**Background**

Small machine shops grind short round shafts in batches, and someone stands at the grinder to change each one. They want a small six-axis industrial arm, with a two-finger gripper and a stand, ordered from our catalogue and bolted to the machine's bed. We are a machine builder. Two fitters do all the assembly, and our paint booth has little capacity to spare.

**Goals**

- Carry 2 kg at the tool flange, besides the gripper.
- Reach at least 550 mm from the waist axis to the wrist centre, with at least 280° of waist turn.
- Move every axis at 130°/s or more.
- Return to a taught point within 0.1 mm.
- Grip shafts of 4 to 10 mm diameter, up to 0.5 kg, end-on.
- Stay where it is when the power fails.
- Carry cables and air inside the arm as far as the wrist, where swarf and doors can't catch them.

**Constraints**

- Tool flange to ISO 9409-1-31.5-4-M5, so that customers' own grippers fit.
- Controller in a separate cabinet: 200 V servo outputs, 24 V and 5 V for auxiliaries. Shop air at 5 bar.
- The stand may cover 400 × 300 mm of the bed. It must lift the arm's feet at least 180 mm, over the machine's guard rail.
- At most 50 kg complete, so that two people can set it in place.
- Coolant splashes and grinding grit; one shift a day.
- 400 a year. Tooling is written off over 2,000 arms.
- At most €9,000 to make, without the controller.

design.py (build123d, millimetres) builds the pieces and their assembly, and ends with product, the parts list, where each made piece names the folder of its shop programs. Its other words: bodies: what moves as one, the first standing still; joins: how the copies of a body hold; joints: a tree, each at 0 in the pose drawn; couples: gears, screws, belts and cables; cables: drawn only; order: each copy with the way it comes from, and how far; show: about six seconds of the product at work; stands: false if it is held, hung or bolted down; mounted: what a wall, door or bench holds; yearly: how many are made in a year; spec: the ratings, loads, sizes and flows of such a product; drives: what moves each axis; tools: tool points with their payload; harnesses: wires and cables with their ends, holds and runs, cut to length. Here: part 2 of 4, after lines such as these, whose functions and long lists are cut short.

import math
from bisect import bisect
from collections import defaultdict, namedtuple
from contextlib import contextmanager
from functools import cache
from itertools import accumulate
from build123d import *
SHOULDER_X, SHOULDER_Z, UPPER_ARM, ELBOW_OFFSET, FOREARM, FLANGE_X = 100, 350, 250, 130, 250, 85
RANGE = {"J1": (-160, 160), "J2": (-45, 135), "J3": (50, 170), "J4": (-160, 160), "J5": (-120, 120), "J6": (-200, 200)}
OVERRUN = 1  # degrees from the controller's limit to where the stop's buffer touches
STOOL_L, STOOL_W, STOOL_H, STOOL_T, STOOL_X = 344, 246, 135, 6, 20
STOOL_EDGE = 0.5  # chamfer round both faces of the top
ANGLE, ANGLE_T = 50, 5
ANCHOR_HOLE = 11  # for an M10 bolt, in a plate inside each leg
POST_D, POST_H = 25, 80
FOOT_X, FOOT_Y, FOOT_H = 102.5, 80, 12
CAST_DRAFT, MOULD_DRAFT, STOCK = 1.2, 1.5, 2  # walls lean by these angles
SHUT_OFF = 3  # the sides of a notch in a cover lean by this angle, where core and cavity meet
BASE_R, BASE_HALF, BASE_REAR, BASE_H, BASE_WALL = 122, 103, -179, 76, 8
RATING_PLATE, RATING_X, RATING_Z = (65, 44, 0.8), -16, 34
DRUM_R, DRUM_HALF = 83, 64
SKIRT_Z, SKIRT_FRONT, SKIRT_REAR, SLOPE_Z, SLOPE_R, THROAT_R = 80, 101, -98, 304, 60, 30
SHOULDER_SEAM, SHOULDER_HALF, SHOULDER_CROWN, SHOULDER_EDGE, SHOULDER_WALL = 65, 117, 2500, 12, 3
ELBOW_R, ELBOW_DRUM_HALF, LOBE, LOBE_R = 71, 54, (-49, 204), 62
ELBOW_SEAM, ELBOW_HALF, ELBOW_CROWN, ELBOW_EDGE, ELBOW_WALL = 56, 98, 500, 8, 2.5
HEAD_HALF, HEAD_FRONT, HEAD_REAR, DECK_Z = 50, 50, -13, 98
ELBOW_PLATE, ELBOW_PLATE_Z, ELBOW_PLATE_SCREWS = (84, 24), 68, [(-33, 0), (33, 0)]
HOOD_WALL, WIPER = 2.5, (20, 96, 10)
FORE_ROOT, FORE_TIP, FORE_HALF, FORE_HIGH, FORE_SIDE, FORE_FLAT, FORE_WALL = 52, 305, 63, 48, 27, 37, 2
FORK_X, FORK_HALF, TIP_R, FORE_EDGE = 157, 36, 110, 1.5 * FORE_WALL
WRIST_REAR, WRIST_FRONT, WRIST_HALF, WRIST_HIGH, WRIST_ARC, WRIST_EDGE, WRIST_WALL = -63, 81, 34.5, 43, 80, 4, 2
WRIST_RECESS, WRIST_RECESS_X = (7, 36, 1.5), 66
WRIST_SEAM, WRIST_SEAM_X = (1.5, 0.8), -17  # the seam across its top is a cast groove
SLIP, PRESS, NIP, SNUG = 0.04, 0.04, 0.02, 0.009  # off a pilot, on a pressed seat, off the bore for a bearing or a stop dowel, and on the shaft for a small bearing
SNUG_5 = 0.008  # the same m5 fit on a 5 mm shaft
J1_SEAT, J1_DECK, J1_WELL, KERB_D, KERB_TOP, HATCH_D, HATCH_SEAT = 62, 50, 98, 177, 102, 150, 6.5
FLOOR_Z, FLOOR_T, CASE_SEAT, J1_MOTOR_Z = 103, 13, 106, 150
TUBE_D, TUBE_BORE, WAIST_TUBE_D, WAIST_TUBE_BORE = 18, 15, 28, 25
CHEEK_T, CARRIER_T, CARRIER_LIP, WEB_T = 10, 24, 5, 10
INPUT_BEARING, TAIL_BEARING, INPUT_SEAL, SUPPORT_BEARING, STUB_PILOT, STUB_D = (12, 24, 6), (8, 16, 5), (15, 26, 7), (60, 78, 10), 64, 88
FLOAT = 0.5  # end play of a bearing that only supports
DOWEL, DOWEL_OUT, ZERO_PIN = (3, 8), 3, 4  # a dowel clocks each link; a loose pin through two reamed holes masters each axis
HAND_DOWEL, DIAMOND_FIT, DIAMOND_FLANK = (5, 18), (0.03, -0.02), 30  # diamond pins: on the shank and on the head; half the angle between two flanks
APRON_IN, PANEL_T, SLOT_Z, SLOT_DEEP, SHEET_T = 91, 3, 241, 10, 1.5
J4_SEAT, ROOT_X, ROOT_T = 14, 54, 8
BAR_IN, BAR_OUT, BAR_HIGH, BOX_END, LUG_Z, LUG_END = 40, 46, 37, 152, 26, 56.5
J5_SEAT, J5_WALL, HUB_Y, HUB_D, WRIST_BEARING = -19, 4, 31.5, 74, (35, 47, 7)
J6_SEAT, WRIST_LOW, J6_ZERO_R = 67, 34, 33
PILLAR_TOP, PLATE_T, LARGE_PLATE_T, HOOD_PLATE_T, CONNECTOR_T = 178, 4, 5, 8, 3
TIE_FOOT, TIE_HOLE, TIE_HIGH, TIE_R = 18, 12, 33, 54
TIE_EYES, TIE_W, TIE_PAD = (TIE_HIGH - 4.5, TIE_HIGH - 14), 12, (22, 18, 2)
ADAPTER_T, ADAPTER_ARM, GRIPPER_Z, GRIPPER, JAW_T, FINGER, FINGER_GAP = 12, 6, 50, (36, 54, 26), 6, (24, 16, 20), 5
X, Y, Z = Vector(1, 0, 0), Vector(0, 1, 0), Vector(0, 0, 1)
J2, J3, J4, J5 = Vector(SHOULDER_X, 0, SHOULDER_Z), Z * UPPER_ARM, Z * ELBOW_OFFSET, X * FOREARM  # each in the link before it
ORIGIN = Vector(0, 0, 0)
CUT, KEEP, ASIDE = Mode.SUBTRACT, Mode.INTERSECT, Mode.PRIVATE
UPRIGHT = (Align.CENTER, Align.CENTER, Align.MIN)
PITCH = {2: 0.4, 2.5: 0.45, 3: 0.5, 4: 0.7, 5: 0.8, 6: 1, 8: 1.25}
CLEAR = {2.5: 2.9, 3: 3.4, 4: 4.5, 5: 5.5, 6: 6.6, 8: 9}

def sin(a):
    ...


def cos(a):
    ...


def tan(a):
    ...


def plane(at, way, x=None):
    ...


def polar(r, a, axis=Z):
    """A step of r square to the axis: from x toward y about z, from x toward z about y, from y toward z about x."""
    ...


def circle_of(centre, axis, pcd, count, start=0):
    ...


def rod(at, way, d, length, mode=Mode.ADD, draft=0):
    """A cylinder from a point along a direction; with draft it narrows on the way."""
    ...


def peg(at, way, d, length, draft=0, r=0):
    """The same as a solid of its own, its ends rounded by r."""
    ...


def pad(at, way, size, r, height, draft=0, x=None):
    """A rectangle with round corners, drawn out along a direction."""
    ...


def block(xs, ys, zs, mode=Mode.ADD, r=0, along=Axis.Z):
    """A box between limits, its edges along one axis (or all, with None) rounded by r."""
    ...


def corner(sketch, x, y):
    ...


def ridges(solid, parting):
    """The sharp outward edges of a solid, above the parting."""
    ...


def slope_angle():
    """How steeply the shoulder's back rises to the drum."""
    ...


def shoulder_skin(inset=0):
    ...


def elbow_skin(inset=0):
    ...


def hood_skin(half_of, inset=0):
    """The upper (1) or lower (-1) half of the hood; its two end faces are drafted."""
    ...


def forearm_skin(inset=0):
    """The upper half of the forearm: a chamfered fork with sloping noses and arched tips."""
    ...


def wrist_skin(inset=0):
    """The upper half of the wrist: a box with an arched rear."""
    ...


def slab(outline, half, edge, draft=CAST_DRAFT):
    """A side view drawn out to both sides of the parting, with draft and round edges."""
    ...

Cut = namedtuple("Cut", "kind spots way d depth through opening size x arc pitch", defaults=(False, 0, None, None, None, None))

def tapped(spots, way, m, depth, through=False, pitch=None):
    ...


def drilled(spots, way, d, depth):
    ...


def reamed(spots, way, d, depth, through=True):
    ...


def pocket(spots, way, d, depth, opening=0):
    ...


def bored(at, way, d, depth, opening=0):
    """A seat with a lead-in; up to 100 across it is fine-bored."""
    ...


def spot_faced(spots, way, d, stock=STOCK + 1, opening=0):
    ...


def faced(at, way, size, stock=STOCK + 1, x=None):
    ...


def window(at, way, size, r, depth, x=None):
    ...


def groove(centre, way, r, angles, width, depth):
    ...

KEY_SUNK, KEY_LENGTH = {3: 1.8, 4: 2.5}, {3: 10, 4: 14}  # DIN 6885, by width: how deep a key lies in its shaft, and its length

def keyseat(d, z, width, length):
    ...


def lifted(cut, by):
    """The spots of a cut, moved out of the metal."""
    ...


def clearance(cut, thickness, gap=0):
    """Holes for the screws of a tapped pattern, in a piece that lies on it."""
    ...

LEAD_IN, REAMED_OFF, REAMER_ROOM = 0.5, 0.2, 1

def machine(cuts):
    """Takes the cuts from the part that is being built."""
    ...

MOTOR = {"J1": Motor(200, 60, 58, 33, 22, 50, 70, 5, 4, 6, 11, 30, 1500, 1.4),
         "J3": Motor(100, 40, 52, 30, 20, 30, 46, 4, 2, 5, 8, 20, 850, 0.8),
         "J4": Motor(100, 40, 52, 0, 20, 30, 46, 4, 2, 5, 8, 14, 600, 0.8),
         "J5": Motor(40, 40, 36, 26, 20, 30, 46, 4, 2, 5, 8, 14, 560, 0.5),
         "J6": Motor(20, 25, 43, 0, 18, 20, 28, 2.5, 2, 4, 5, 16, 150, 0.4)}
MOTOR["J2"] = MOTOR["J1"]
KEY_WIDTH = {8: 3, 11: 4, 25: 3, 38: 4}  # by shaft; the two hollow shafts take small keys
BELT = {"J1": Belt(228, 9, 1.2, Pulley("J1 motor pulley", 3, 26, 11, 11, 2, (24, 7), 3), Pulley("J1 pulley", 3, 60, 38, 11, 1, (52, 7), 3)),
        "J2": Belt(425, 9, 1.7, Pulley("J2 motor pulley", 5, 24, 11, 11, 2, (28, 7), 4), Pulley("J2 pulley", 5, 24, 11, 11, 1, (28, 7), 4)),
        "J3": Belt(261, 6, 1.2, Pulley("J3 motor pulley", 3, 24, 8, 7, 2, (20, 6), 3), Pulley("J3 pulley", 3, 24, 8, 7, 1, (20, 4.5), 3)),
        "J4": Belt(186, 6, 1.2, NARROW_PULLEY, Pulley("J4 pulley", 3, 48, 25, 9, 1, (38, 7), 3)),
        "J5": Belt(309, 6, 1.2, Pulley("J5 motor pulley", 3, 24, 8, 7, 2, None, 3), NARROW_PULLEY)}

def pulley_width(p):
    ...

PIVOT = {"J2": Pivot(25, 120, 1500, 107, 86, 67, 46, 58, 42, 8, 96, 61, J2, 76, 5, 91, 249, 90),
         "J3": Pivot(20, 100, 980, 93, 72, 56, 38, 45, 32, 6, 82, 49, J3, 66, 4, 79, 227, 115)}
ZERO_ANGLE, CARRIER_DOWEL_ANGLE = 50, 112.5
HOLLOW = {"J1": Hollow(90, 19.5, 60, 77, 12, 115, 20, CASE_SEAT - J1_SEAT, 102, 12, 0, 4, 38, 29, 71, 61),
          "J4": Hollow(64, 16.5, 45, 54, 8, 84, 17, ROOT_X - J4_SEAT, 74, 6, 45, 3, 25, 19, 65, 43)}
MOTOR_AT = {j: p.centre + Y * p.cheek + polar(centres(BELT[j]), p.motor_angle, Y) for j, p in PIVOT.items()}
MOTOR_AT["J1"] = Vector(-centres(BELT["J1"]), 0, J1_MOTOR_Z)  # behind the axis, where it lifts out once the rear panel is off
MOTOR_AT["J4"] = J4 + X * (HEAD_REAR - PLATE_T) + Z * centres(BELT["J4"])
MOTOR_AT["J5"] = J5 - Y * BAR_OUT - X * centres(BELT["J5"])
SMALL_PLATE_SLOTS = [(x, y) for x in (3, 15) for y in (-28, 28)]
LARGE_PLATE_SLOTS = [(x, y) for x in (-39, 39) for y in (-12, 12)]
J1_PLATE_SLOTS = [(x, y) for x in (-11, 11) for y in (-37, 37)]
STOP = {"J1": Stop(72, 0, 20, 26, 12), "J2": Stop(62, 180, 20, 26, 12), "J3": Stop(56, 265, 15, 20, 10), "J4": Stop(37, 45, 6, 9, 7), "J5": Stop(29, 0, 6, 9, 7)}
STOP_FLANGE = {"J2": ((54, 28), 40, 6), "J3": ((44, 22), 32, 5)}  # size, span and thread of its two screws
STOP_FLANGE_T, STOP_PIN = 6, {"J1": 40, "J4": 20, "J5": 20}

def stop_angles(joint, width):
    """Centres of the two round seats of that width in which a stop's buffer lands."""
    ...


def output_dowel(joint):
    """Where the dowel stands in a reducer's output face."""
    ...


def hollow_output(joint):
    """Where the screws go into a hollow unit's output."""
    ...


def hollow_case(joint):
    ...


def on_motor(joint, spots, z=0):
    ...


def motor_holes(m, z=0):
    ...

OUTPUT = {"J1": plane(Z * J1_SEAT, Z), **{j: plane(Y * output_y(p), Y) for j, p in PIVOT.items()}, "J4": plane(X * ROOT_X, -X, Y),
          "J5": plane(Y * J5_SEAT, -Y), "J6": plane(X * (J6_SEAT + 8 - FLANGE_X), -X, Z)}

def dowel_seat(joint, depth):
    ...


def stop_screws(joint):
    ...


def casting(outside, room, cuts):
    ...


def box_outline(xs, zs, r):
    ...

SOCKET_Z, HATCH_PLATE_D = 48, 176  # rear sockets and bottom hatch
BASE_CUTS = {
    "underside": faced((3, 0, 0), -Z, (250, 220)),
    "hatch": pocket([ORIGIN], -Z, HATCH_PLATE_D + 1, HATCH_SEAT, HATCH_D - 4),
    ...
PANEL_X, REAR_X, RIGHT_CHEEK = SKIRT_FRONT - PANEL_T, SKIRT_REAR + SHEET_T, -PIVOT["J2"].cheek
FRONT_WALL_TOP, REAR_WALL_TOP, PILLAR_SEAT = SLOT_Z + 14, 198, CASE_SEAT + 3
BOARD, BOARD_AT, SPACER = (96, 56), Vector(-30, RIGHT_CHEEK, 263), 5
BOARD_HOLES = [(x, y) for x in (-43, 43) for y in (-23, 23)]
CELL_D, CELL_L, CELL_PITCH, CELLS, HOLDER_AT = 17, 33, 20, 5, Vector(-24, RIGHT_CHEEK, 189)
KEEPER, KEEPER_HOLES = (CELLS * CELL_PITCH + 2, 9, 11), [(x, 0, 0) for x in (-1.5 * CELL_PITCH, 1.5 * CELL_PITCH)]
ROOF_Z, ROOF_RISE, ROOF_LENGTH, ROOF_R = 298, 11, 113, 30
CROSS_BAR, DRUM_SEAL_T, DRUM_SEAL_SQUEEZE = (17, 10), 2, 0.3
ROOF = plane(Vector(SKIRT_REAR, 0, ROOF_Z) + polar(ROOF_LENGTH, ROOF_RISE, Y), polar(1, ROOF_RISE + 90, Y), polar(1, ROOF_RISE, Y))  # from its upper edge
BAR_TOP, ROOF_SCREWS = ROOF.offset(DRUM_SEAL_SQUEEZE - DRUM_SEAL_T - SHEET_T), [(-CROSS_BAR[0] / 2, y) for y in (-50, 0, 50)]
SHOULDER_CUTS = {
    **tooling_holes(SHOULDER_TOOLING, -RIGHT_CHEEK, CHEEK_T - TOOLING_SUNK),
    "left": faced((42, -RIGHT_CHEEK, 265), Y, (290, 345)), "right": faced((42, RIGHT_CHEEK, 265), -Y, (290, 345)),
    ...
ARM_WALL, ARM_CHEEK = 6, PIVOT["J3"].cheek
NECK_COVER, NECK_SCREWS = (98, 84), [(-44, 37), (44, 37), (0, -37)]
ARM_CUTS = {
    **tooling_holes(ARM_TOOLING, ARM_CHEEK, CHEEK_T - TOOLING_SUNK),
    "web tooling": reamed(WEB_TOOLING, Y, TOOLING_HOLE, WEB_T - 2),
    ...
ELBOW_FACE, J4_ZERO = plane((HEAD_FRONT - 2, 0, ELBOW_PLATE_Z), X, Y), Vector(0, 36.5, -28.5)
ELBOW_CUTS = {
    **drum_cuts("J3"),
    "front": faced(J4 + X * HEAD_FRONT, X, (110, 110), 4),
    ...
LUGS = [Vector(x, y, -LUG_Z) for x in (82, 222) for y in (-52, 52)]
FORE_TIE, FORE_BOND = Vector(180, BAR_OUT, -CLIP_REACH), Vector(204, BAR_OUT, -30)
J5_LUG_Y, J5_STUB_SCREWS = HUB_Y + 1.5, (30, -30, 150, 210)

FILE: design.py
FOREARM_CUTS = {
    "root": faced(X * ROOT_X, -X, (104, 82), 4),
    "pilot": bored(X * ROOT_X, -X, HOLLOW["J4"].pilot, 2.5),
    "tube": bored(X * (ROOT_X + 2.5), -X, TUBE_D, ROOT_T),
    "output": drilled(map(OUTPUT["J4"].from_local_coords, hollow_output("J4")), -X, CLEAR[3], ROOT_T),
    "output dowel": dowel_seat("J4", ROOT_T),
    "stop pin": reamed([X * ROOT_X + polar(STOP["J4"].r, STOP["J4"].angle, X)], -X, STOP["J4"].peg - NIP, STOP_PIN["J4"] - STOP["J4"].length),
    "roll zero": reamed([J4_ZERO + X * ROOT_X], -X, ZERO_PIN, ROOT_T),
    "motor face": window((MOTOR_AT["J5"].X, -BAR_OUT - 3, 0), -Y, (56, 96), 9, 3),
    "carrier face": spot_faced([J5 - Y * BAR_OUT], -Y, 69, 14),
    "carrier seat": bored(J5 - Y * BAR_OUT, -Y, 55, BAR_OUT - BAR_IN + 0.5),
    "carrier": tapped([J5 - Y * BAR_OUT + polar(31, a, Y) for a in (45, 135, 225, 315)], -Y, 3, BAR_OUT - BAR_IN, True),
    "motor window": window(MOTOR_AT["J5"], -Y, (44, 43), 7, BAR_OUT - BAR_IN + 1),
    "motor plate": tapped(on_motor("J5", SMALL_PLATE_SLOTS), -Y, 4, BAR_OUT - BAR_IN + 1, True),
    "stub face": spot_faced([J5 + Y * BAR_OUT], Y, 69, 14),
    "stub seat": bored(J5 + Y * BAR_OUT, Y, 38, BAR_OUT - J5_LUG_Y + 0.5),
    "stub": tapped([J5 + Y * BAR_OUT + polar(STOP["J5"].r, a, Y) for a in J5_STUB_SCREWS], Y, 3, BAR_OUT - BAR_IN + 1),
    "stop seats": pocket([J5 + Y * BAR_OUT + polar(STOP["J5"].r, a, Y) for a in stop_angles("J5", STOP["J5"].buffer)], Y, STOP["J5"].buffer, BAR_OUT - J5_LUG_Y + 1),
    "wrist zero": reamed([J5 + Vector(-STOP["J5"].r, BAR_OUT, 0)], Y, ZERO_PIN, BAR_OUT - J5_LUG_Y),
    "bond": tapped([FORE_BOND], Y, 4, BAR_OUT - BAR_IN, True),
    "cable window": window((114, BAR_OUT + 3, 0), Y, (70, 34), 9, 10),
    "tie face": window((189, BAR_OUT + 3, -15), Y, (48, 70), 9, 3),
    "tie": tapped([FORE_TIE], Y, 4, FORE_TIE.Y - BAR_IN, True),
    "top window": window((107, 0, BAR_HIGH + 1), Z, (48, 56), 9, 8),
    "top faces": spot_faced([(x, y, BAR_HIGH - 1) for x in (72, 142) for y in (-22, 22)], Z, 16),
    "upper cover": tapped([(x, y, BAR_HIGH - 1) for x in (72, 142) for y in (-22, 22)], Z, 3, 5, True),
    "lug faces": spot_faced(LUGS, -Z, 13, 12),
    "lower cover": tapped(LUGS, -Z, 3, 8, True)}


@cache
def forearm_outside():
    with BuildPart(mode=ASIDE) as part:
        add(slab(box_outline((ROOT_X - 3, FOREARM + BAR_HIGH), (-BAR_HIGH, BAR_HIGH), 5), BAR_OUT + STOCK, 0))
        for x in {p.X for p in LUGS}:
            add(slab(box_outline((x - 6.5, x + 6.5), (-LUG_Z - 2.5, -LUG_Z + 8), 2.5), LUG_END, 0))
    return part.part


@cache
def forearm_room():
    with BuildPart(mode=ASIDE) as part:
        block((ROOT_X + ROOT_T, 200), (-BAR_IN, BAR_IN), (6 - BAR_HIGH, BAR_HIGH - 6), r=3, along=Axis.X)
        block((BOX_END, 320), (-BAR_IN, BAR_IN), (-60, 60), r=3)
        pin, s, first = FOREARM_CUTS["stop pin"], STOP["J5"], RANGE["J5"][1] + 2 * OVERRUN
        add(pad(pin.spots[0] + Vector(0, 6, 2), X, (24, 16), 6, pin.depth), mode=CUT)
        with Locations(plane(J5 + Y * BAR_OUT, -Y, polar(1, first, Y))):  # the wrist's stop lug
            Cylinder(s.r + s.buffer / 2 + 2, BAR_OUT - J5_LUG_Y, 360 - 2 * first, align=None, mode=CUT)
    return part.part


def make_forearm_frame():
    return casting(forearm_outside(), forearm_room(), FOREARM_CUTS)


# ================================================================ wrist housing
WRIST_CUTS = {
    "reducer room": pocket([-Y * (WRIST_HALF + 1)], -Y, 58, WRIST_HALF - 0.5 + J5_SEAT),
    "output seat": bored(Y * (J5_SEAT - 1.5), -Y, 31, 1.5),
    "output": drilled(circle_of(Y * J5_SEAT, Y, 24, 6), -Y, CLEAR[3], J5_WALL + STOCK),
    "output dowel": dowel_seat("J5", J5_WALL + STOCK),
    "tie": tapped([(0, J5_SEAT - 1.5, -21.5)], -Y, 4, J5_WALL + 2.5, True),
    "hub": spot_faced([Y * HUB_Y], Y, HUB_D, 4),
    "bearing seat": bored(Y * HUB_Y, Y, WRIST_BEARING[1] - NIP, WRIST_BEARING[2]),
    "cable way": pocket([Y * (HUB_Y - WRIST_BEARING[2])], Y, 43, 4),
    "screw face": spot_faced([Y * (J5_SEAT + J5_WALL)], Y, 34),
    "stop pin": reamed([Y * HUB_Y + polar(STOP["J5"].r, STOP["J5"].angle, Y)], Y, STOP["J5"].peg - NIP, STOP_PIN["J5"] - STOP["J5"].length),
    "wrist zero": reamed([(-STOP["J5"].r, HUB_Y, 0)], Y, ZERO_PIN, 10),
    "flange room": pocket([X * (WRIST_FRONT + 1)], X, 55, WRIST_FRONT + 1 - J6_SEAT),
    "reducer seat": bored(X * J6_SEAT, X, 40, 31),
    "reducer": tapped(circle_of(X * J6_SEAT, X, 47, 4, 45), X, 3, 7),
    "flange zero": reamed([(WRIST_FRONT, 0, J6_ZERO_R)], X, ZERO_PIN, 8, False),
    "underside": faced((20, 0, -WRIST_LOW), -Z, (150, 76)),
    "bond": tapped([(30, -23, -WRIST_LOW)], -Z, 4, 9),
    "cover": tapped([(52, -22, -WRIST_LOW), (52, 22, -WRIST_LOW), (-42, -22, -WRIST_LOW)], -Z, 3, 8)}


@cache
def wrist_outside():
    inset = WRIST_WALL + 1.1
    with BuildPart(mode=ASIDE) as part:
        add(wrist_skin())
        add(pad(((WRIST_FRONT - inset - 50) / 2, 0, 0), -Z, (WRIST_FRONT - inset + 50, 2 * (WRIST_HALF - inset)), 4, WRIST_LOW + STOCK, CAST_DRAFT))
        add(pad((WRIST_RECESS_X, 0, WRIST_HIGH), -Z, WRIST_RECESS[:2], 2, WRIST_RECESS[2], 15), mode=CUT)
        add(pad((WRIST_SEAM_X, 0, WRIST_HIGH), -Z, (WRIST_SEAM[0], 2 * WRIST_HALF), 0, WRIST_SEAM[1], 20), mode=CUT)
    return part.part


@cache
def wrist_room():
    with BuildPart(mode=ASIDE) as part:
        block((-45, 44), (J5_SEAT + J5_WALL + 1, 22), (-60, WRIST_HIGH - 6), r=4, along=None)
        pin = WRIST_CUTS["stop pin"]
        add(pad(pin.spots[0] + X * 8, -Y, (28, 14), 5, pin.depth), mode=CUT)
    return part.part


def make_wrist_housing():
    return casting(wrist_outside(), wrist_room(), WRIST_CUTS)


# ================================================================ moulded covers
# skin less room; wells are sunk from outside; openings break through from inside; notches are open to the rim, and the parting follows them outward
Moulding = namedtuple("Moulding", "skin room wells openings notches holes", defaults=((), (), (), ()))
WELL_D, WELL_R, NOTCH_RUN = 8, 0.5, 70


def cover_room(room, parting, wall, bosses=()):
    """The hollow of a cover. Its walls meet in a radius of half the wall, and bosses and ribs stand on a quarter"""
    with BuildPart(mode=ASIDE) as hollow:
        add(room)
        if corners := ridges(hollow.solid(), parting):
            fillet(corners, wall / 2)
        if bosses:
            add(bosses, mode=CUT)
            fillet(ridges(hollow.solid(), parting), wall / 4)
    return hollow.part


def screw_wells(seats, way, wall):
    """Bosses and wells for M3 screws that sit below the surface; each boss stands on its seat."""
    return ([peg(p, way, WELL_D + 2 * wall, 24, -2) for p in seats],
            [peg(p + way * wall, way, WELL_D, 24, -2, WELL_R) + peg(p, way, CLEAR[3], wall + 1) for p in seats])


def moulded(m):
    with BuildPart() as part:
        add(m.skin)
        for tool in (m.room, *m.wells, *m.openings, *m.notches):
            add(tool, mode=CUT)
        machine(m.holes)
    return part.part


BRACKET_W, BRACKET_FOOT, BRACKET_HOLE, BRACKET_HIGH, BRACKET_SCREW = 10, 16, 11.5, 16.5, 11.7


def rim_brackets(cover, hand):
    """A plane for each bracket of a side cover: on the cheek at the cover's inner wall, x outward through the rim."""
    if cover == "shoulder":
        a, cheek = slope_angle(), -RIGHT_CHEEK
        inset = SHOULDER_WALL + (cheek - SHOULDER_SEAM) * tan(MOULD_DRAFT)
        top = J2 + polar(DRUM_R - inset, 90 + a, Y)
        spots = [(Vector(SKIRT_REAR + inset, 0, 176), 180), (top - polar(55, a, Y), 90 + a), (top - polar(135, a, Y), 90 + a),
                 (J2 + polar(math.sqrt((DRUM_R - inset) ** 2 - BRACKET_W ** 2 / 4), -67.5, Y), -67.5)]  # under the drum
    else:
        cheek, lobe = ARM_CHEEK, Vector(LOBE[0], 0, LOBE[1])
        inset = ELBOW_WALL + (cheek - ELBOW_SEAM) * tan(MOULD_DRAFT)
        spots = [(c + polar(math.sqrt((r - inset) ** 2 - BRACKET_W ** 2 / 4), a, Y), a) for c, r, a in ((J3, ELBOW_R, 22.5), (lobe, LOBE_R, 147), (lobe, LOBE_R, 299))]
    return [plane(p + Y * (hand * cheek), Y * hand, polar(1, a, Y)) for p, a in spots]


RIM_WAY = Vector(cos(MOULD_DRAFT), 0, sin(MOULD_DRAFT))
RIM_SPOT = Vector(-BRACKET_SCREW * tan(MOULD_DRAFT), 0, BRACKET_SCREW)


def rim_holes(cover, hand):
    wall = SHOULDER_WALL if cover == "shoulder" else ELBOW_WALL
    return [drilled([b.from_local_coords(RIM_SPOT + RIM_WAY * (wall + 1))], b.from_local_coords(RIM_WAY) - b.origin, CLEAR[3], wall + 2) for b in rim_brackets(cover, hand)]


for table, cover in ((SHOULDER_CUTS, "shoulder"), (ARM_CUTS, "elbow")):
    for hand in (1, -1):
        table["left brackets" if hand > 0 else "right brackets"] = tapped([b.from_local_coords((-BRACKET_HOLE, 0, 0)) for b in rim_brackets(cover, hand)], Y * hand, 3, 6)


def side_cover(cover, hand):
    skin, wall, seam = (shoulder_skin, SHOULDER_WALL, SHOULDER_SEAM) if cover == "shoulder" else (elbow_skin, ELBOW_WALL, ELBOW_SEAM)
    kerb = [peg(Z * (SKIRT_Z + 2 * wall), -Z, KERB_D + 6, NOTCH_RUN)] * (cover == "shoulder")
    room = cover_room(skin(wall), plane(Y * seam, Y), wall)
    return Moulding(*(s if hand > 0 else s.mirror(Plane.XZ) for s in (skin(), room)), notches=kerb, holes=rim_holes(cover, hand))


SLOT, SLOT_FLOOR_R = (104, 18), 1.2


def front_panel():
    top = SHOULDER_Z - DRUM_R - 3
    with BuildPart(mode=ASIDE) as skin:
        add(pad((SKIRT_FRONT, 0, SLOT_Z), -X, [size + 2 * PANEL_T for size in SLOT], 2 + PANEL_T, SLOT_DEEP + PANEL_T, 3))
        fillet(skin.faces().sort_by(Axis.X)[0].edges(), SLOT_FLOOR_R + PANEL_T)
        add(pad((SKIRT_FRONT, 0, (SKIRT_Z + top) / 2), -X, (2 * DRUM_HALF + 1, top - SKIRT_Z), 2, PANEL_T, MOULD_DRAFT))
        fillet(skin.faces().filter_by(Axis.X).sort_by(Axis.X)[1].inner_wires()[0].edges(), PANEL_T / 2)
    with BuildPart(mode=ASIDE) as slot:
        add(pad((SKIRT_FRONT, 0, SLOT_Z), -X, SLOT, 2, SLOT_DEEP, 3))
        fillet(slot.faces().sort_by(Axis.X)[0].edges(), SLOT_FLOOR_R)
    holes = [peg(p - X, X, CLEAR[3], PANEL_T + 2) for key in ("panel low", "panel high") for p in SHOULDER_CUTS[key].spots]
    return Moulding(skin.part, slot.part, openings=holes)


PILLARS = [Vector(-112, y, DECK_Z) for y in (-28, 28)]
HOOD_SCREWS = [Vector(-86, y, DECK_Z) for y in (-28, 28)]


def hood(half_of):
    if half_of > 0:
        seats = [Vector(p.X, p.Y, PILLAR_TOP) for p in PILLARS] + ELBOW_CUTS["hood"].spots
        opening = peg(J4 + Vector(HEAD_FRONT - 8, 0, -1), X, 2 * HEAD_HALF + 4, NOTCH_RUN)
    else:
        seats = PILLARS + HOOD_SCREWS
        opening = pad(J4 + Vector(NOTCH_RUN / 2, 0, 1), -Z, (2 * HEAD_HALF + 7 + NOTCH_RUN, 2 * HEAD_HALF + 6), 5, 60, SHUT_OFF)
    bosses, wells = screw_wells(seats, Z * half_of, HOOD_WALL)
    return Moulding(hood_skin(half_of), cover_room(hood_skin(half_of, HOOD_WALL), plane(J4, Z * half_of), HOOD_WALL, bosses), wells, notches=[opening])


BLOCK_X, BLOCK_END, BLOCK_HALF, BLOCK_SEAT, BLOCK_T, PORT_Y = 254, 294, 22, BAR_OUT + 2.5, 2, 56.2
ROOT_NOTCH_D = 122.5  # over the corners of the frame
FORE_RIBS, FORE_RIB, FORE_RIB_Z, FORE_RIB_GAP = (98, 166, 204), (1, 20), 16, 0.8  # they prop the belt side's wall on the frame, beside the belt


def notch(at, way, width, high):
    """An upright gap with leaning sides, drawn outward through a wall."""
    with BuildPart(mode=ASIDE) as part:
        with BuildSketch(plane(at, way, Z.cross(way))):
            Trapezoid(width, high, 90 - SHUT_OFF, align=(Align.CENTER, Align.MIN))
        extrude(amount=NOTCH_RUN)
    return part.part


def forearm_cover(half_of):
    root = Vector(FORE_ROOT + 6, 0, -1)
    notches = [peg(root, -X, ROOT_NOTCH_D, NOTCH_RUN) & notch(root, -X, 2 * BAR_OUT + 10, BAR_HIGH + 2.5),
               peg(J5 + Vector(0, -FORK_HALF - 5, -1), Y, 76, 2 * FORK_HALF + 10),
               notch(((BLOCK_X + BLOCK_END) / 2, BLOCK_SEAT - FORE_WALL, -1), Y, BLOCK_END - BLOCK_X + 3.5, BLOCK_HALF + 1.5)]
    skin, room, *notches = (s if half_of > 0 else s.mirror(Plane.XY) for s in (forearm_skin(), forearm_skin(FORE_WALL), *notches))
    seats = FOREARM_CUTS["upper cover" if half_of > 0 else "lower cover"].spots
    bosses, wells = screw_wells(seats, Z * half_of, FORE_WALL)
    ribs = [pad((x, -BAR_OUT - STOCK - FORE_RIB_GAP - FORE_RIB[1] / 2, half_of * FORE_RIB_Z), Z * half_of, FORE_RIB, 0, FORE_HIGH - FORE_RIB_Z, -0.6) for x in FORE_RIBS]
    return Moulding(skin, cover_room(room, plane(ORIGIN, Z * half_of), FORE_WALL, bosses + ribs), wells, notches=notches)


def wrist_cover():
    reach = WRIST_HALF + NOTCH_RUN
    notches = [peg((0, -reach, 1), Y, HUB_D + 2, 2 * reach), peg((WRIST_FRONT - 6, 0, 1), X, 57, NOTCH_RUN)]
    bosses, wells = screw_wells(WRIST_CUTS["cover"].spots, -Z, WRIST_WALL)
    return Moulding(wrist_skin().mirror(Plane.XY), wrist_skin(WRIST_WALL).mirror(Plane.XY).cut(*bosses), wells, notches=notches)


def make_left_shoulder_cover():
    return moulded(side_cover("shoulder", 1))


def make_right_shoulder_cover():
    return moulded(side_cover("shoulder", -1))


def make_left_elbow_cover():
    return moulded(side_cover("elbow", 1))


def make_right_elbow_cover():
    return moulded(side_cover("elbow", -1))


def make_front_panel():
    return moulded(front_panel())


def make_upper_hood():
    return moulded(hood(1))


def make_lower_hood():
    return moulded(hood(-1))


def make_upper_forearm_cover():
    return moulded(forearm_cover(1))


def make_lower_forearm_cover():
    return moulded(forearm_cover(-1))


def make_wrist_cover():
    return moulded(wrist_cover())


# ================================================================ turned pieces
# outer and inner: (diameter, up to z), one after another from start; clips: (diameter, from, to) of each groove; ends: (thread, depth) in both ends
Round = namedtuple("Round", "start outer inner cuts edge clips ends", defaults=((), {}, LEAD_IN, (), None))


def stepped(start, steps, edge, sign=1):
    """(radius, z) along an outside (1) or a bore (-1), with every open corner chamfered."""
    points, z0 = [], start
    for k, (d, z1) in enumerate(steps):
        drops = [sign * (d - steps[n][0]) / 2 if 0 <= n < len(steps) else edge for n in (k - 1, k + 1)]
        before, after = (min(edge, max(drop, 0)) for drop in drops)
        points += [(d / 2 - sign * before, z0), (d / 2, z0 + before), (d / 2, z1 - after), (d / 2 - sign * after, z1)]
        z0 = z1
    return [p for k, p in enumerate(points) if k == 0 or math.dist(p, points[k - 1]) > 1e-6]


def turned(r):
    top = r.outer[-1][1]
    bore = stepped(r.start, r.inner, r.edge, -1) if r.inner else [(0, r.start), (0, top)]
    with BuildPart() as part:
        with BuildSketch(Plane.XZ):
            Polygon(*stepped(r.start, r.outer, r.edge), *bore[::-1], align=None)
            for d, z0, z1 in r.clips:
                with Locations((d / 2, z0)):
                    Rectangle(10, z1 - z0, align=Align.MIN, mode=CUT)
        revolve(axis=Axis.Z)
        if r.ends:
            machine([tapped([Z * top], Z, *r.ends), tapped([Z * r.start], -Z, *r.ends)])
        machine(r.cuts)
    return part.part


FLAT = 0.5  # under a set screw


def shaft_flat(d, z, length=6):
    return window((d / 2 + 0.5, 0, z), X, (length, d + 8), 2, FLAT + 0.5, Z)


POST = Round(0, [(POST_D, POST_H)], ends=(8, 18))
PILLAR = Round(0, [(10, PILLAR_TOP - DECK_Z - HOOD_PLATE_T)], ends=(3, 9))
MOTOR_PILLAR = Round(PILLAR_SEAT - 2.5, [(12, PILLAR_SEAT), (10 + PRESS, FLOOR_Z + FLOOR_T), (9.8, J1_MOTOR_Z - LARGE_PLATE_T)],
                     cuts={"plate": tapped([Z * (J1_MOTOR_Z - LARGE_PLATE_T)], Z, 5, 11)}, edge=0.3)
WAIST_STOP_PIN = Round(0, [(STOP["J1"].peg, STOP["J1"].length), (STOP["J1"].peg + PRESS, STOP_PIN["J1"])])
# z runs down the waist's axis
WAIST_TUBE = Round(-J1_SEAT - HOLLOW["J1"].length - 2, [(WAIST_TUBE_D - 0.2, 2.5 - J1_SEAT), (WAIST_TUBE_D + PRESS, -J1_DECK), (32, 2 - J1_DECK)], [(WAIST_TUBE_BORE, 2 - J1_DECK)], edge=0.4)
GUIDE_TUBE = Round(HEAD_REAR - 2, [(TUBE_D - 0.2, ROOT_X + 2), (TUBE_D + PRESS, ROOT_X + ROOT_T), (21, ROOT_X + ROOT_T + 2)], [(TUBE_BORE, ROOT_X + ROOT_T + 2)], edge=0.4)
RETAINER_PCD, COUNTERBORE, SEAL_SEAT, CLIP_GROOVE = 40, 8, -9, (9, 1.15)  # the retainer's screw heads stand 3 clear of the J2 pulley's hub
GREASE_PORTS = circle_of(ORIGIN, Z, 52, 2, 90)
CUP_BOSS, WAVE_FROM, WAVE_TO = 17, -35, -18
SEAL_TRACK = (INPUT_SEAL[0], WAVE_TO, -INPUT_BEARING[2])  # diameter, from, to


def carrier(p):
    """z = 0 is its outer face."""
    ring = circle_of(ORIGIN, Z, p.ring_pcd, 8, 22.5 * (p.size == 25))
    cuts = {"cheek": drilled(circle_of(ORIGIN, Z, p.rim + 12, 8), Z, CLEAR[p.carrier_m], CARRIER_LIP),
            "ring": drilled(ring, Z, CLEAR[5], CARRIER_T), "heads": pocket(ring, Z, 10, COUNTERBORE),
            "retainer": tapped(circle_of(ORIGIN, Z, RETAINER_PCD, 3), Z, 3, 6),
            "dowel": reamed([polar(p.rim / 2 + 6, -CARRIER_DOWEL_ANGLE)], Z, DOWEL[0], CARRIER_LIP),
            "grease ways": drilled(GREASE_PORTS, Z, 4 - PITCH[4], CARRIER_T - 3.5), "grease plugs": tapped(GREASE_PORTS, Z, 4, 7.5)}
    r, a = (ELBOW_R, -22.5) if p.size == 20 else (DRUM_R, 67.5)
    cuts["bracket notch"] = window(polar(r - 11, a), Z, (20, 14), 3, CARRIER_LIP + 0.5, polar(1, a))
    return Round(-CARRIER_T, [(p.rim + 1 - 2 * SLIP, -CARRIER_LIP), (p.rim + 22, 0)],
                 [(p.pilot, 3.5 - CARRIER_T), (INPUT_SEAL[1], SEAL_SEAT), (21, -INPUT_BEARING[2]), (INPUT_BEARING[1], 0)], cuts)

def input_shaft(joint):
    """It runs in the carrier and in the flexspline's boss, with the wave generator between. z = 0 is the carrier's outer face."""
    p, pulley, (root, wide) = PIVOT[joint], BELT[joint].driven, CLIP_GROOVE
    tail, teeth = CUP_BOSS - CARRIER_T - p.length, p.pulley_y - p.cheek - CARRIER_LIP
    seat, top = teeth - pulley.hub[1], teeth + pulley_width(pulley)
    cuts = {"wave key": keyseat(11, (WAVE_FROM + WAVE_TO) / 2, 4, KEY_LENGTH[4]),
            "pulley key": keyseat(pulley.bore, (seat + top) / 2, KEY_WIDTH[pulley.bore], KEY_LENGTH[KEY_WIDTH[pulley.bore]])}
    return Round(tail - TAIL_BEARING[2], [(TAIL_BEARING[0] + SNUG, tail), (11 - NIP, WAVE_TO), (INPUT_SEAL[0], -INPUT_BEARING[2]), (INPUT_BEARING[0] + SNUG, seat), (pulley.bore - NIP, top)],
                 cuts=cuts, edge=0.3, clips=[(root, 0, wide), (root, WAVE_FROM - wide, WAVE_FROM)])


# The reducer fixes each link along its axis, so the support bearing slides on its stub
STUB = Round(-22, [(SUPPORT_BEARING[0] - NIP, FLOAT - 12), (STUB_PILOT - SLIP, 0), (STUB_D, 5)], [(50, 5)],
             {"cheek": drilled(circle_of(Z * 5, Z, STUB_D - 12, 4), Z, CLEAR[5], 5), "jacking": tapped(circle_of(Z * 5, Z, STUB_D - 12, 2, 45), Z, 5, 5, True)})
# J5: z = 0 is the cheek's outer face. The bearing runs in the grease room, and a lip seal outside it is pressed against a rim of the carrier
J5_CARRIER_T, J5_RING_PCD, J5_PULLEY_Z = 4.5, 49, 5.5
J5_BEARING, J5_BEARING_Z, J5_SEAL, J5_SEAL_SEAT = (8, 16, 4), -3.5, (8, 12, 3), 3.8
J5_TRACK = (J5_SEAL[0] + SNUG, J5_BEARING_Z, 5)  # the shaft's seat for both: diameter, from, to
J5_CARRIER = Round(J5_BEARING_Z - 0.5, [(22, -2), (55 - SLIP, 0), (68, J5_CARRIER_T)], [(J5_BEARING[1], J5_BEARING_Z + J5_BEARING[2]), (J5_SEAL[1], J5_SEAL_SEAT), (8.8, J5_CARRIER_T)],
                   {"cheek": drilled(circle_of(Z * J5_CARRIER_T, Z, 62, 4, 45), Z, CLEAR[3], J5_CARRIER_T),
                    "ring": drilled(circle_of(Z * J5_CARRIER_T, Z, J5_RING_PCD, 6), Z, CLEAR[3], J5_CARRIER_T + 2),
                    "grease plugs": tapped(circle_of(Z * J5_CARRIER_T, Z, 31, 2, 90), Z, 3, J5_CARRIER_T + 2, True)}, 0.3)
J5_SHAFT = Round(-24, [(5 + SNUG_5, -19), (6.5 - NIP, J5_BEARING_Z - 1), (10, J5_BEARING_Z), (J5_TRACK[0], J5_TRACK[2]), (8 - NIP, J5_PULLEY_Z + 9)],
                 cuts={"wave flat": shaft_flat(6.5, -7.5, 5), "pulley key": keyseat(8, J5_PULLEY_Z + 4, 3, 8)}, edge=0.3)
J5_STUB = Round(HUB_Y - WRIST_BEARING[2] - BAR_OUT, [(WRIST_BEARING[0] - NIP, HUB_Y + FLOAT - BAR_OUT), (38 - SLIP, 0), (68, 2.5)], [(29, 2.5)],
                {"cheek": drilled([Z * 2.5 + polar(STOP["J5"].r, a) for a in J5_STUB_SCREWS], Z, CLEAR[3], 2.5),
                 "zero": drilled([(-STOP["J5"].r, 0, 2.5)], Z, ZERO_PIN + 1, 2.5), "jacking": tapped(circle_of(Z * 2.5, Z, 2 * STOP["J5"].r, 2, 90), Z, 3, 2.5, True)})
J6_ADAPTER = Round(0, [(39.5, 5), (28 - SLIP, 6.5)], [(MOTOR["J6"].pilot, 6.5)],
                   {"ring": drilled(circle_of(ORIGIN, Z, 34, 4), -Z, CLEAR[2.5], 5), "motor": tapped(motor_holes(MOTOR["J6"]), -Z, 2.5, 6.5, True)}, 0.3)
# ISO 9409-1-31.5-4-M5; z = 0 is the tool face
TOOL_FLANGE = Round(-11, [(40, 0)], [(24, -10), (5, -7), (20, 0)],
                    {"tool": tapped(circle_of(ORIGIN, Z, 31.5, 4, 45), Z, 5, 11, True), "dowel": reamed([X * 15.75], Z, 5, 11),
                     "output": drilled(circle_of(-Z * 7, Z, 13, 4), Z, CLEAR[3], 3),
                     "output dowel": reamed([(output_dowel("J6").X, -output_dowel("J6").Y, -7)], Z, DOWEL[0], 3)}, 0.3)
# The forearm's stop: a ring under all the reducer's screws, milled away but for one lug. z = 0 lies on the reducer's case
STOP_RING_T, STOP_RING_H = 4.5, 15  # the lug ends short of the forearm's covers
STOP_RING = Round(0, [(HOLLOW["J4"].case - 0.5, STOP_RING_H)], [(HOLLOW["J4"].output + 1.5, STOP_RING_H)],
                  {"way": groove(Z * STOP_RING_H, Z, STOP["J4"].r, stop_angles("J4", 13), 13, STOP_RING_H - STOP_RING_T),
                   "screws": drilled([(p.X, -p.Y, STOP_RING_T) for p in hollow_case("J4")], Z, CLEAR[3], STOP_RING_T)}, 0.3)


def make_post():
    return turned(POST)


def make_hood_pillar():
    return turned(PILLAR)


def make_motor_pillar():
    return turned(MOTOR_PILLAR)


def make_j4_stop_ring():
    return turned(STOP_RING)


def make_waist_stop_pin():
    return turned(WAIST_STOP_PIN)


def make_waist_tube():
    return turned(WAIST_TUBE)


def make_guide_tube():
    return turned(GUIDE_TUBE)


def make_j2_carrier():
    return turned(carrier(PIVOT["J2"]))


def make_j3_carrier():
    return turned(carrier(PIVOT["J3"]))


def make_j5_carrier():
    return turned(J5_CARRIER)


def make_j2_input_shaft():
    return turned(input_shaft("J2"))


def make_j3_input_shaft():
    return turned(input_shaft("J3"))


def make_j5_input_shaft():
    return turned(J5_SHAFT)


def make_hollow_stub():
    return turned(STUB)


def make_wrist_stub():
    return turned(J5_STUB)


def make_j6_motor_adapter():
    return turned(J6_ADAPTER)


def make_tool_flange():
    return turned(TOOL_FLANGE)


# ================================================================ plates
def holes(spots, d):
    """Round holes in the sketch that is being built."""
    with Locations(*[(x, y) for x, y, *_ in spots]):
        Circle(d / 2, mode=CUT)


def make_bearing_retainer():
    with BuildPart() as part:
        with BuildSketch():
            Circle(RETAINER_PCD / 2 + 4.5)
            Circle(21 / 2, mode=CUT)
            holes(circle_of(ORIGIN, Z, RETAINER_PCD, 3), CLEAR[3])
            holes(GREASE_PORTS, 10)
        extrude(amount=SHEET_T)
    return part.part


SMALL_PLATE_TAPS = tapped(motor_holes(MOTOR["J3"], PLATE_T), Z, 4, PLATE_T, True)
LARGE_PLATE_TAPS = tapped(motor_holes(MOTOR["J2"], LARGE_PLATE_T), Z, 5, LARGE_PLATE_T, True)


def make_small_motor_plate():
    with BuildPart() as part:
        with BuildSketch() as outline:
            Rectangle(40, 42)
            with Locations((9, 0)):
                Rectangle(26, 67)
            fillet(outline.vertices(), 2.5)
            Circle(MOTOR["J3"].pilot / 2 + 0.15, mode=CUT)
            with Locations(*SMALL_PLATE_SLOTS):
                SlotCenterToCenter(3, CLEAR[4], mode=CUT)  # to tension the belt
        extrude(amount=PLATE_T)
        machine([SMALL_PLATE_TAPS])
    return part.part


def make_large_motor_plate():
    with BuildPart() as part:
        with BuildSketch() as outline:
            Rectangle(70, 70)
            Rectangle(94, 42)
            fillet(outline.vertices(), 4)
            Circle(MOTOR["J2"].pilot / 2 + 0.15, mode=CUT)
            with Locations(*LARGE_PLATE_SLOTS):
                SlotCenterToCenter(4, CLEAR[5], rotation=270 - PIVOT["J2"].motor_angle, mode=CUT)
        extrude(amount=LARGE_PLATE_T)
        machine([LARGE_PLATE_TAPS])
    return part.part


def make_j1_motor_plate():
    with BuildPart() as part:
        with BuildSketch():
            RectangleRounded(62, 88, 4)
            Circle(MOTOR["J1"].pilot / 2 + 0.15, mode=CUT)
            with Locations(*J1_PLATE_SLOTS):
                SlotCenterToCenter(4, CLEAR[5], mode=CUT)
        extrude(amount=LARGE_PLATE_T)
        machine([LARGE_PLATE_TAPS])
    return part.part


def make_bottom_plate():
    with BuildPart() as part:
        with BuildSketch():
            Circle(HATCH_PLATE_D / 2)
            holes(BASE_CUTS["bottom plate"].spots, CLEAR[4])
        extrude(amount=PLATE_T)
    return part.part


CONNECTOR_FACE = plane((BASE_REAR, 0, SOCKET_Z), -X, -Y)
SOCKETS, SOCKET_BODY, SOCKET_SCREWS, AIR_INLETS = (-40, 18), (40, 16), 48, [(58, -7), (58, 7)]
CONNECTOR_TAPS = [tapped([(x + s * SOCKET_SCREWS / 2, 0, CONNECTOR_T) for x in SOCKETS for s in (-1, 1)], Z, 3, CONNECTOR_T, True)]


def make_connector_plate():
    with BuildPart() as part:
        with BuildSketch():
            RectangleRounded(180, 44, 4)
            holes(map(CONNECTOR_FACE.to_local_coords, BASE_CUTS["connector plate"].spots), CLEAR[4])
            with Locations(*[(x, 0) for x in SOCKETS]):
                RectangleRounded(SOCKET_BODY[0] + 0.5, SOCKET_BODY[1] + 0.5, 2, mode=CUT)
            holes(AIR_INLETS, CLEAR[5])
        extrude(amount=CONNECTOR_T)
        machine(CONNECTOR_TAPS)
    return part.part


HOOD_TIES = [Vector(x, y + 4.5 + TIE_PAD[2] + TIE_HOLE, 0) for x, y in ((-72, -38), (-156, 0))]  # the second far back on the J4 axis, for a long twist
EARTH_TIE = Vector(-99, 17, 0)
HOOD_HOLES = [Cut(kind, [Vector(p.X, p.Y, HOOD_PLATE_T) for p in spots], Z, d, HOOD_PLATE_T, True, pitch=PITCH.get(d)) for kind, spots, d in
              (("tap", HOOD_SCREWS, 3), ("tap", [*HOOD_TIES, EARTH_TIE], 4), ("drill", PILLARS, CLEAR[3]), ("drill", ELBOW_CUTS["hood plate"].spots, CLEAR[4]))]


def make_hood_plate():
    with BuildPart() as part:
        with BuildSketch() as outline:
            Polygon((-120, -36), (-60, -47), (-26, -47), (-26, -34), (-48, -34), (-48, 34), (-26, 34), (-26, 47), (-60, 47), (-120, 36), (-164, 27), (-164, 2), (-120, 2), align=None)
            fillet(outline.vertices(), 3)
        extrude(amount=HOOD_PLATE_T)
        machine(HOOD_HOLES)
    return part.part


def make_neck_cover():
    with BuildPart() as part:
        with BuildSketch():
            RectangleRounded(*NECK_COVER, 3)
            holes(NECK_SCREWS, CLEAR[3])
        extrude(amount=SHEET_T)
    return part.part


def make_elbow_plate():
    with BuildPart() as part:
        with BuildSketch():
            RectangleRounded(*ELBOW_PLATE, 3)
            holes(ELBOW_PLATE_SCREWS, CLEAR[3])
        extrude(amount=SHEET_T)
    return part.part


def make_rating_plate():
    with BuildPart() as part:
        with BuildSketch():
            RectangleRounded(*RATING_PLATE[:2], 2)
        extrude(amount=RATING_PLATE[2])
    return part.part


PAD_EYES = [(x, 0) for x in TIE_EYES]


def make_tie_pad():
    """Rubber between a tie bracket and the harness. It overhangs the steel's edges, and the tie passes through the eyes of both."""
    with BuildPart() as part:
        with BuildSketch():
            with Locations((sum(TIE_EYES) / 2, 0)):
                Rectangle(*TIE_PAD[:2])
            holes(PAD_EYES, CLEAR[4])
        extrude(amount=TIE_PAD[2])
    return part.part


# The roof's seals
WELL_HALF, LIP_MIDDLE, LIP_ENDS = -RIGHT_CHEEK - CHEEK_T, 9.2, 10.8
DRUM_SEAL = [(-CROSS_BAR[0], -WELL_HALF), (LIP_ENDS, -WELL_HALF), (LIP_MIDDLE, 0), (LIP_ENDS, WELL_HALF), (-CROSS_BAR[0], WELL_HALF)]
GASKET_W, GASKET_T, GASKET_SQUEEZE = 9, 8, 2


def make_drum_seal():
    """A rubber lip, clamped between roof and cross bar, that wipes the drum and leads the water on to the roof. Its edge follows the drum's draft."""
    with BuildPart() as part:
        with BuildSketch():
            Polygon(*DRUM_SEAL, align=None)
            holes(ROOF_SCREWS, CLEAR[3])
        extrude(amount=DRUM_SEAL_T)
    return part.part


def gasket_edge(inset):
    """Corners (x, z, radius) of a line inside the rear panel, from the cross bar down to the rear wall."""
    top = ROOF.from_local_coords((-CROSS_BAR[0], 0, -inset))
    return [(top.X, top.Z), (SKIRT_REAR + inset, ROOF_Z - inset * tan((90 - ROOF_RISE) / 2), ROOF_R - inset), (SKIRT_REAR + inset, REAR_WALL_TOP + 3)]


PANEL_GASKET = gasket_edge(SHEET_T) + gasket_edge(SHEET_T + GASKET_W)[::-1]


def make_panel_gasket():
    """Sponge under each edge of the rear panel, which presses on the cheek beside it."""
    with BuildPart() as part:
        with BuildSketch() as outline:
            Polygon(*(p[:2] for p in PANEL_GASKET), align=None)
            for x, y, r in PANEL_GASKET[1::3]:
                fillet(corner(outline, x, y), r)
        extrude(amount=GASKET_T)
    return part.part


DRUM_WIPER = (14, 2 * DRUM_HALF + 3, 10)


def make_drum_wiper():
    """A felt strip on the front wall, that presses on the underside of the shoulder's drum from cheek to cheek."""
    with BuildPart() as part:
        Box(*DRUM_WIPER, align=(Align.MAX, Align.CENTER, Align.MIN))
    return part.part


def make_elbow_wiper():
    """The rubber strip that fills all but 1 mm of the gap under the elbow's drum."""
    with BuildPart() as part:
        Box(*WIPER, align=UPRIGHT)
    return part.part


# ================================================================ bent strips
# path: corners (x, z) of the outer face, each bend turning left; radii: inside
Strip = namedtuple("Strip", "path radii width cuts")
CLINCH_HOLE = 4.2
COVER_BRACKET = Strip([(-BRACKET_FOOT, 0), (0, 0), (-BRACKET_HIGH * tan(MOULD_DRAFT), BRACKET_HIGH)], [SHEET_T], BRACKET_W,
                      [drilled([(-BRACKET_HOLE, 0, 0)], -Z, CLEAR[3], SHEET_T), drilled([RIM_SPOT], RIM_WAY, CLINCH_HOLE, SHEET_T)])
TIE_BRACKET = Strip([(-TIE_FOOT, 0), (0, 0), (0, TIE_HIGH)], [SHEET_T], TIE_W,
                    [drilled([(-TIE_HOLE, 0, 0)], -Z, CLEAR[4], SHEET_T), drilled([(0, 0, z) for z in TIE_EYES], X, CLEAR[4], SHEET_T)])
REAR_PANEL = Strip([(ROOF.origin.X, ROOF.origin.Z), (SKIRT_REAR, ROOF_Z), (SKIRT_REAR, SKIRT_Z)], [ROOF_R - SHEET_T], 2 * DRUM_HALF + 1,
                   [clearance(SHOULDER_CUTS["rear panel"], SHEET_T), clearance(SHOULDER_CUTS["roof"], SHEET_T, DRUM_SEAL_T - DRUM_SEAL_SQUEEZE)])


def bent(s):
    outer = [Vector(*p) for p in s.path]
    inward = [Z.cross((b - a).normalized()) for a, b in zip(outer, outer[1:])]
    inner = [p + (a + b) * (SHEET_T / (1 + a.dot(b))) for p, a, b in zip(outer, inward[:1] + inward, inward + inward[-1:])]
    with BuildPart() as part:
        with BuildSketch(Plane.XZ) as edge_view:
            Polygon(*outer, *inner[::-1], align=None)
            for r, p, q in zip(s.radii, outer[1:], inner[1:]):
                fillet(corner(edge_view, q.X, q.Y), r)
                fillet(corner(edge_view, p.X, p.Y), r + SHEET_T)
        extrude(amount=s.width / 2, both=True)
        machine(s.cuts)
    return part.part


def make_cover_bracket():
    return bent(COVER_BRACKET)


def make_tie_bracket():
    return bent(TIE_BRACKET)


def make_rear_panel():
    return bent(REAR_PANEL)


# ================================================================ stool
POSTS = [Vector(x, y, STOOL_H) for x in (-FOOT_Y, FOOT_Y) for y in (-FOOT_X, FOOT_X)]
LEG_H = STOOL_H - STOOL_T


def stool_top_blank():
    with BuildPart() as part:
        with BuildSketch():
            with Locations((STOOL_X, 0)):
                RectangleRounded(STOOL_L, STOOL_W, 2)
            holes(POSTS, CLEAR[8])
        extrude(amount=STOOL_T)
    return part.part


def make_stool_top():
    with BuildPart() as part:
        add(stool_top_blank())
        chamfer([edge for face in part.faces().filter_by(Axis.Z) for edge in face.outer_wire().edges()], STOOL_EDGE)
    return part.part


def make_stool_leg():
    with BuildPart() as part:
        with BuildSketch():
            Rectangle(ANGLE, ANGLE_T, align=Align.MIN)
            Rectangle(ANGLE_T, ANGLE, align=Align.MIN)
        extrude(amount=LEG_H)
    return part.part


def make_stool_foot():
    with BuildPart() as part:
        with BuildSketch():
            with Locations((ANGLE_T, ANGLE_T)):
                Rectangle(ANGLE - ANGLE_T, ANGLE - ANGLE_T, align=Align.MIN)
            holes([(0.6 * ANGLE, 0.6 * ANGLE)], ANCHOR_HOLE)
        extrude(amount=STOOL_T)
    return part.part


def stool_rail(over):
    with BuildPart() as part:
        Box(over - 2 * ANGLE - 2, ANGLE_T, ANGLE)
    return part.part


def make_long_rail():
    return stool_rail(STOOL_L)


def make_short_rail():
    return stool_rail(STOOL_W)


# ================================================================ milled and printed pieces, board
def stop_steps(joint):
    """Diameter and height of a stop block's spigot, which lies in the cheek, and of its peg."""
    s = STOP[joint]
    return (s.buffer + 1 - SLIP, CHEEK_T + 1), (s.peg, CHEEK_T + 1 + s.length)


def stop_cuts(joint):
    return {"screws": drilled([p - Z * STOP_FLANGE_T for p in stop_screws(joint)], -Z, CLEAR[STOP_FLANGE[joint][2]], STOP_FLANGE_T)}


def stop_block(joint):
    with BuildPart() as part:
        add(pad(ORIGIN, -Z, STOP_FLANGE[joint][0], 6, STOP_FLANGE_T))
        for d, high in stop_steps(joint):
            rod(ORIGIN, Z, d, high)
        chamfer(part.faces().sort_by(Axis.Z)[-1].edges(), LEAD_IN)
        machine(stop_cuts(joint))
    return part.part


def make_j2_stop_block():
    return stop_block("J2")


def make_j3_stop_block():
    return stop_block("J3")


def buffer(s):
    with BuildPart() as part:
        with BuildSketch():
            Circle(s.buffer / 2)
            Circle(s.peg / 2, mode=CUT)
        extrude(amount=s.length)
    return part.part


def make_large_buffer():
    return buffer(STOP["J2"])


def make_elbow_buffer():
    return buffer(STOP["J3"])


def make_small_buffer():
    return buffer(STOP["J4"])


BLOCK_WALL, BLOCK_TOP, AIR_PORTS, HAND_SOCKET = 9, 62, (13, 4), -6
HAND_SOCKET_PITCH = 0.5  # IEC 61076-2-105: M5 x 0.5
PORT_STRIP, PORT_STRIP_SCREWS = plane((BLOCK_X + BLOCK_WALL / 2, BLOCK_TOP, 0), Y), [(0, -18.5), (0, 18.5)]
BLOCK_CUTS = {"step": window(((BLOCK_X + BLOCK_WALL + BLOCK_END + 8) / 2, BLOCK_TOP, 0), Y, (BLOCK_END + 8 - BLOCK_X - BLOCK_WALL, 2 * BLOCK_HALF + 16), 7, BLOCK_TOP - BLOCK_SEAT - BLOCK_T),
              "screws": clearance(FOREARM_CUTS["stub"]._replace(spots=FOREARM_CUTS["stub"].spots[:2]), BLOCK_T, 2.5),
              "strip": tapped(map(PORT_STRIP.from_local_coords, PORT_STRIP_SCREWS), Y, 3, 6),
              "air": tapped([(BLOCK_X, PORT_Y, z) for z in AIR_PORTS], -X, 5, BLOCK_WALL, True),
              "socket": tapped([(BLOCK_X, PORT_Y, HAND_SOCKET)], -X, 5, BLOCK_WALL, True, HAND_SOCKET_PITCH)}


def make_hand_block():
    with BuildPart() as part:
        block((BLOCK_X, BLOCK_END), (BLOCK_SEAT, BLOCK_TOP), (-BLOCK_HALF, BLOCK_HALF), r=1, along=Axis.Y)
        machine(BLOCK_CUTS)
    return part.part


def make_port_strip():
    with BuildPart() as part:
        with BuildSketch():
            RectangleRounded(BLOCK_WALL, 2 * BLOCK_HALF, 1)
            holes(PORT_STRIP_SCREWS, CLEAR[3])
        extrude(amount=SHEET_T)
    return part.part


# The hand's pieces: z along the tool axis from the flange, x toward the gripper
ADAPTER_SIZE, ADAPTER_R, ADAPTER_STEP = ((-21, GRIPPER_Z + 6), (-22, 22)), 5, 38
ADAPTER_CUTS = {"step": window((ADAPTER_STEP + 15, 0, 0), -Z, (30, 70), 11, ADAPTER_T - ADAPTER_ARM),  # lets the wrist fold to the forearm
                "flange": clearance(TOOL_FLANGE.cuts["tool"], ADAPTER_T), "dowel": reamed([(15.75, 0, ADAPTER_T)], Z, 5, ADAPTER_T),
                "zero": reamed([(J6_ZERO_R, 0, ADAPTER_T)], Z, ZERO_PIN, ADAPTER_T),
                "gripper": drilled([(GRIPPER_Z, y, ADAPTER_T) for y in (-14, 14)], Z, CLEAR[4], ADAPTER_ARM)}
ADAPTER_PILOT = (20 - SLIP, 3)


def make_gripper_adapter():
    with BuildPart() as part:
        block(*ADAPTER_SIZE, (0, ADAPTER_T), r=ADAPTER_R)
        rod(ORIGIN, -Z, *ADAPTER_PILOT)
        chamfer(part.faces().sort_by(Axis.Z)[0].edges(), 0.3)
        machine(ADAPTER_CUTS)
    return part.part


FINGER_SCREWS = [Vector(x, 1, FINGER[0]) for x in (-5.5, 5.5)]
VEE, VEE_ANGLE = 1.5, 120
FINGER_CUTS = {"screws": drilled(FINGER_SCREWS, Z, CLEAR[3], FINGER[0]), "heads": pocket(FINGER_SCREWS, Z, 6, 4)}


def make_finger():
    length, wide, deep = FINGER
    half = VEE * math.tan(math.radians(VEE_ANGLE / 2))
    with BuildPart() as part:
        with BuildSketch():
            RectangleRounded(deep, wide, 1)
            with Locations((0, -wide / 2)):
                Polygon((half, 0), (0, VEE), (-half, 0), align=None, mode=CUT)
        extrude(amount=length)
        machine(FINGER_CUTS)
    return part.part


HOLDER_T = 7


def make_battery_holder():
    with BuildPart() as part:
        block((-CELLS * CELL_PITCH / 2 - 1, CELLS * CELL_PITCH / 2 + 1), (-CELL_L / 2 - 2, CELL_L / 2 - 6), (0, HOLDER_T + CELL_D - 4), r=2)
        for k in range(CELLS):
            rod(((k - CELLS // 2) * CELL_PITCH, -CELL_L / 2, HOLDER_T + CELL_D / 2), Y, CELL_D + 0.6, CELL_L, CUT)
        spots = [Vector(x, 0, 3) for x in (-CELL_PITCH, CELL_PITCH)]
        machine([drilled(spots, Z, CLEAR[3], 3), spot_faced(spots, Z, 7, HOLDER_T)])
    return part.part


def make_cell_keeper():
    with BuildPart() as part:
        with BuildSketch():
            RectangleRounded(*KEEPER[:2], 2)
            holes(KEEPER_HOLES, CLEAR[3])
        extrude(amount=KEEPER[2])
    return part.part


def make_encoder_board():
    with BuildPart() as part:
        with BuildSketch():
            Rectangle(*BOARD)
            holes(BOARD_HOLES, 3.2)
        extrude(amount=1.6)
    return part.part


# ================================================================ bought parts
def tube(outside, inside, z0, z1, mode=Mode.ADD):
    ring = peg(Z * z0, Z, outside, z1 - z0)
    add(ring - peg(Z * z0, Z, inside, z1 - z0) if inside else ring, mode=mode)


CAP_HEAD, BUTTON_HEAD = {2.5: 4.5, 3: 5.5, 4: 7, 5: 8.5, 6: 10, 8: 13}, {3: 5.7, 4: 7.6}
KEY = {"Cap": {2.5: 2, 3: 2.5, 4: 3, 5: 4, 6: 5, 8: 6}, "Button": {3: 2, 4: 2.5}, "Set": {3: 1.5, 4: 2}}
COVER_WASHER = (7, 0.5)  # ISO 7089 M3


@cache
def screw(kind, m, length):
    r, lead, top = m / 2, min(0.12 * m, 0.6), {"Cap": m, "Button": 0.55 * m, "Set": 0}[kind]
    with BuildPart() as part:
        with BuildSketch(Plane.XZ):
            with BuildLine():
                Polyline((0, top), (0, -length), (r - lead, -length), (r, lead - length), (r, 0))
                if kind == "Cap":
                    Polyline((r, 0), (head := CAP_HEAD[m] / 2, 0), (head, 0.9 * m), (head - 0.08 * m, m), (0, m))
                elif kind == "Button":
                    Polyline((r, 0), (head := BUTTON_HEAD[m] / 2, 0), (head, 0.15 * top))
                    RadiusArc((head, 0.15 * top), (0.42 * m, top), -1.2 * m)
                    Line((0.42 * m, top), (0, top))
                else:
                    Line((r, 0), (0, 0))
            make_face()
        revolve(axis=Axis.Z)
        with BuildSketch(Plane.XY.offset(top)):
            RegularPolygon(KEY[kind][m] / 2, 6, major_radius=False)
        extrude(amount=-(0.35 if kind == "Button" else 0.53) * m, mode=CUT)
    return part.part


def cover_screw(length):
    """An M3 button screw with a captive washer, whose underside is z = 0."""
    with BuildPart() as part:
        tube(COVER_WASHER[0], 0, 0, COVER_WASHER[1])
        add(Pos(Z * COVER_WASHER[1]) * screw("Button", 3, length))
    return part.part


@cache
def sleeve(outside, inside, length):
    with BuildPart() as part:
        tube(outside, inside, 0, length)
    return part.part


@cache
def dowel(d, length):
    with BuildPart() as part:
        Cylinder(d / 2, length, align=UPRIGHT)
        chamfer(part.edges().filter_by(GeomType.CIRCLE), min(d / 10, 1))
    return part.part


def diamond_pin(d, length, head):
    """Its head is ground back to two lands, on y: it clocks a piece that a pilot centres, and gives way along x."""
    (shank, across), apex = (d + fit for fit in DIAMOND_FIT), 0.75 * d
    with BuildPart() as part:
        add([dowel(shank, length - head), dowel(across, length)])
        with BuildSketch(Plane.XY.offset(length)):
            Circle(d)
            Polygon((apex * tan(DIAMOND_FLANK), 0), (0, apex), (-apex * tan(DIAMOND_FLANK), 0), (0, -apex), align=None, mode=CUT)
        extrude(amount=-head, mode=CUT)
    return part.part


@cache
def parallel_key(width, length):
    with BuildPart(mode=ASIDE) as part:
        with BuildSketch():
            SlotOverall(length, width)
        extrude(amount=width)
    return part.part


def key_plane(seat):
    """The floor of a keyseat."""
    return plane(lifted(seat, -seat.depth)[0], seat.way, seat.x)


def shaft_key(d, z0, z1):
    """The key that a bought shaft comes with."""
    add(key_plane(keyseat(d, (z0 + z1) / 2, KEY_WIDTH[d], z1 - z0)) * parallel_key(KEY_WIDTH[d], z1 - z0))


BEARING = {"685": (5, 6.9, 11, 5), "688": (8, 10.6, 16, 5), "618/8": (J5_BEARING[0], 10.6, *J5_BEARING[1:]), "6901": (12, 15.8, 24, 6), "6807": (35, 39, 47, 7), "6812": (60, 66, 78, 10)}
BALL_ROW = {"685": 0.5, "618/8": 0.8, "6807": 1.5, "6812": 2.5}  # how far the balls reach into the outer ring; they alone keep the sliding ring of these bearings in place
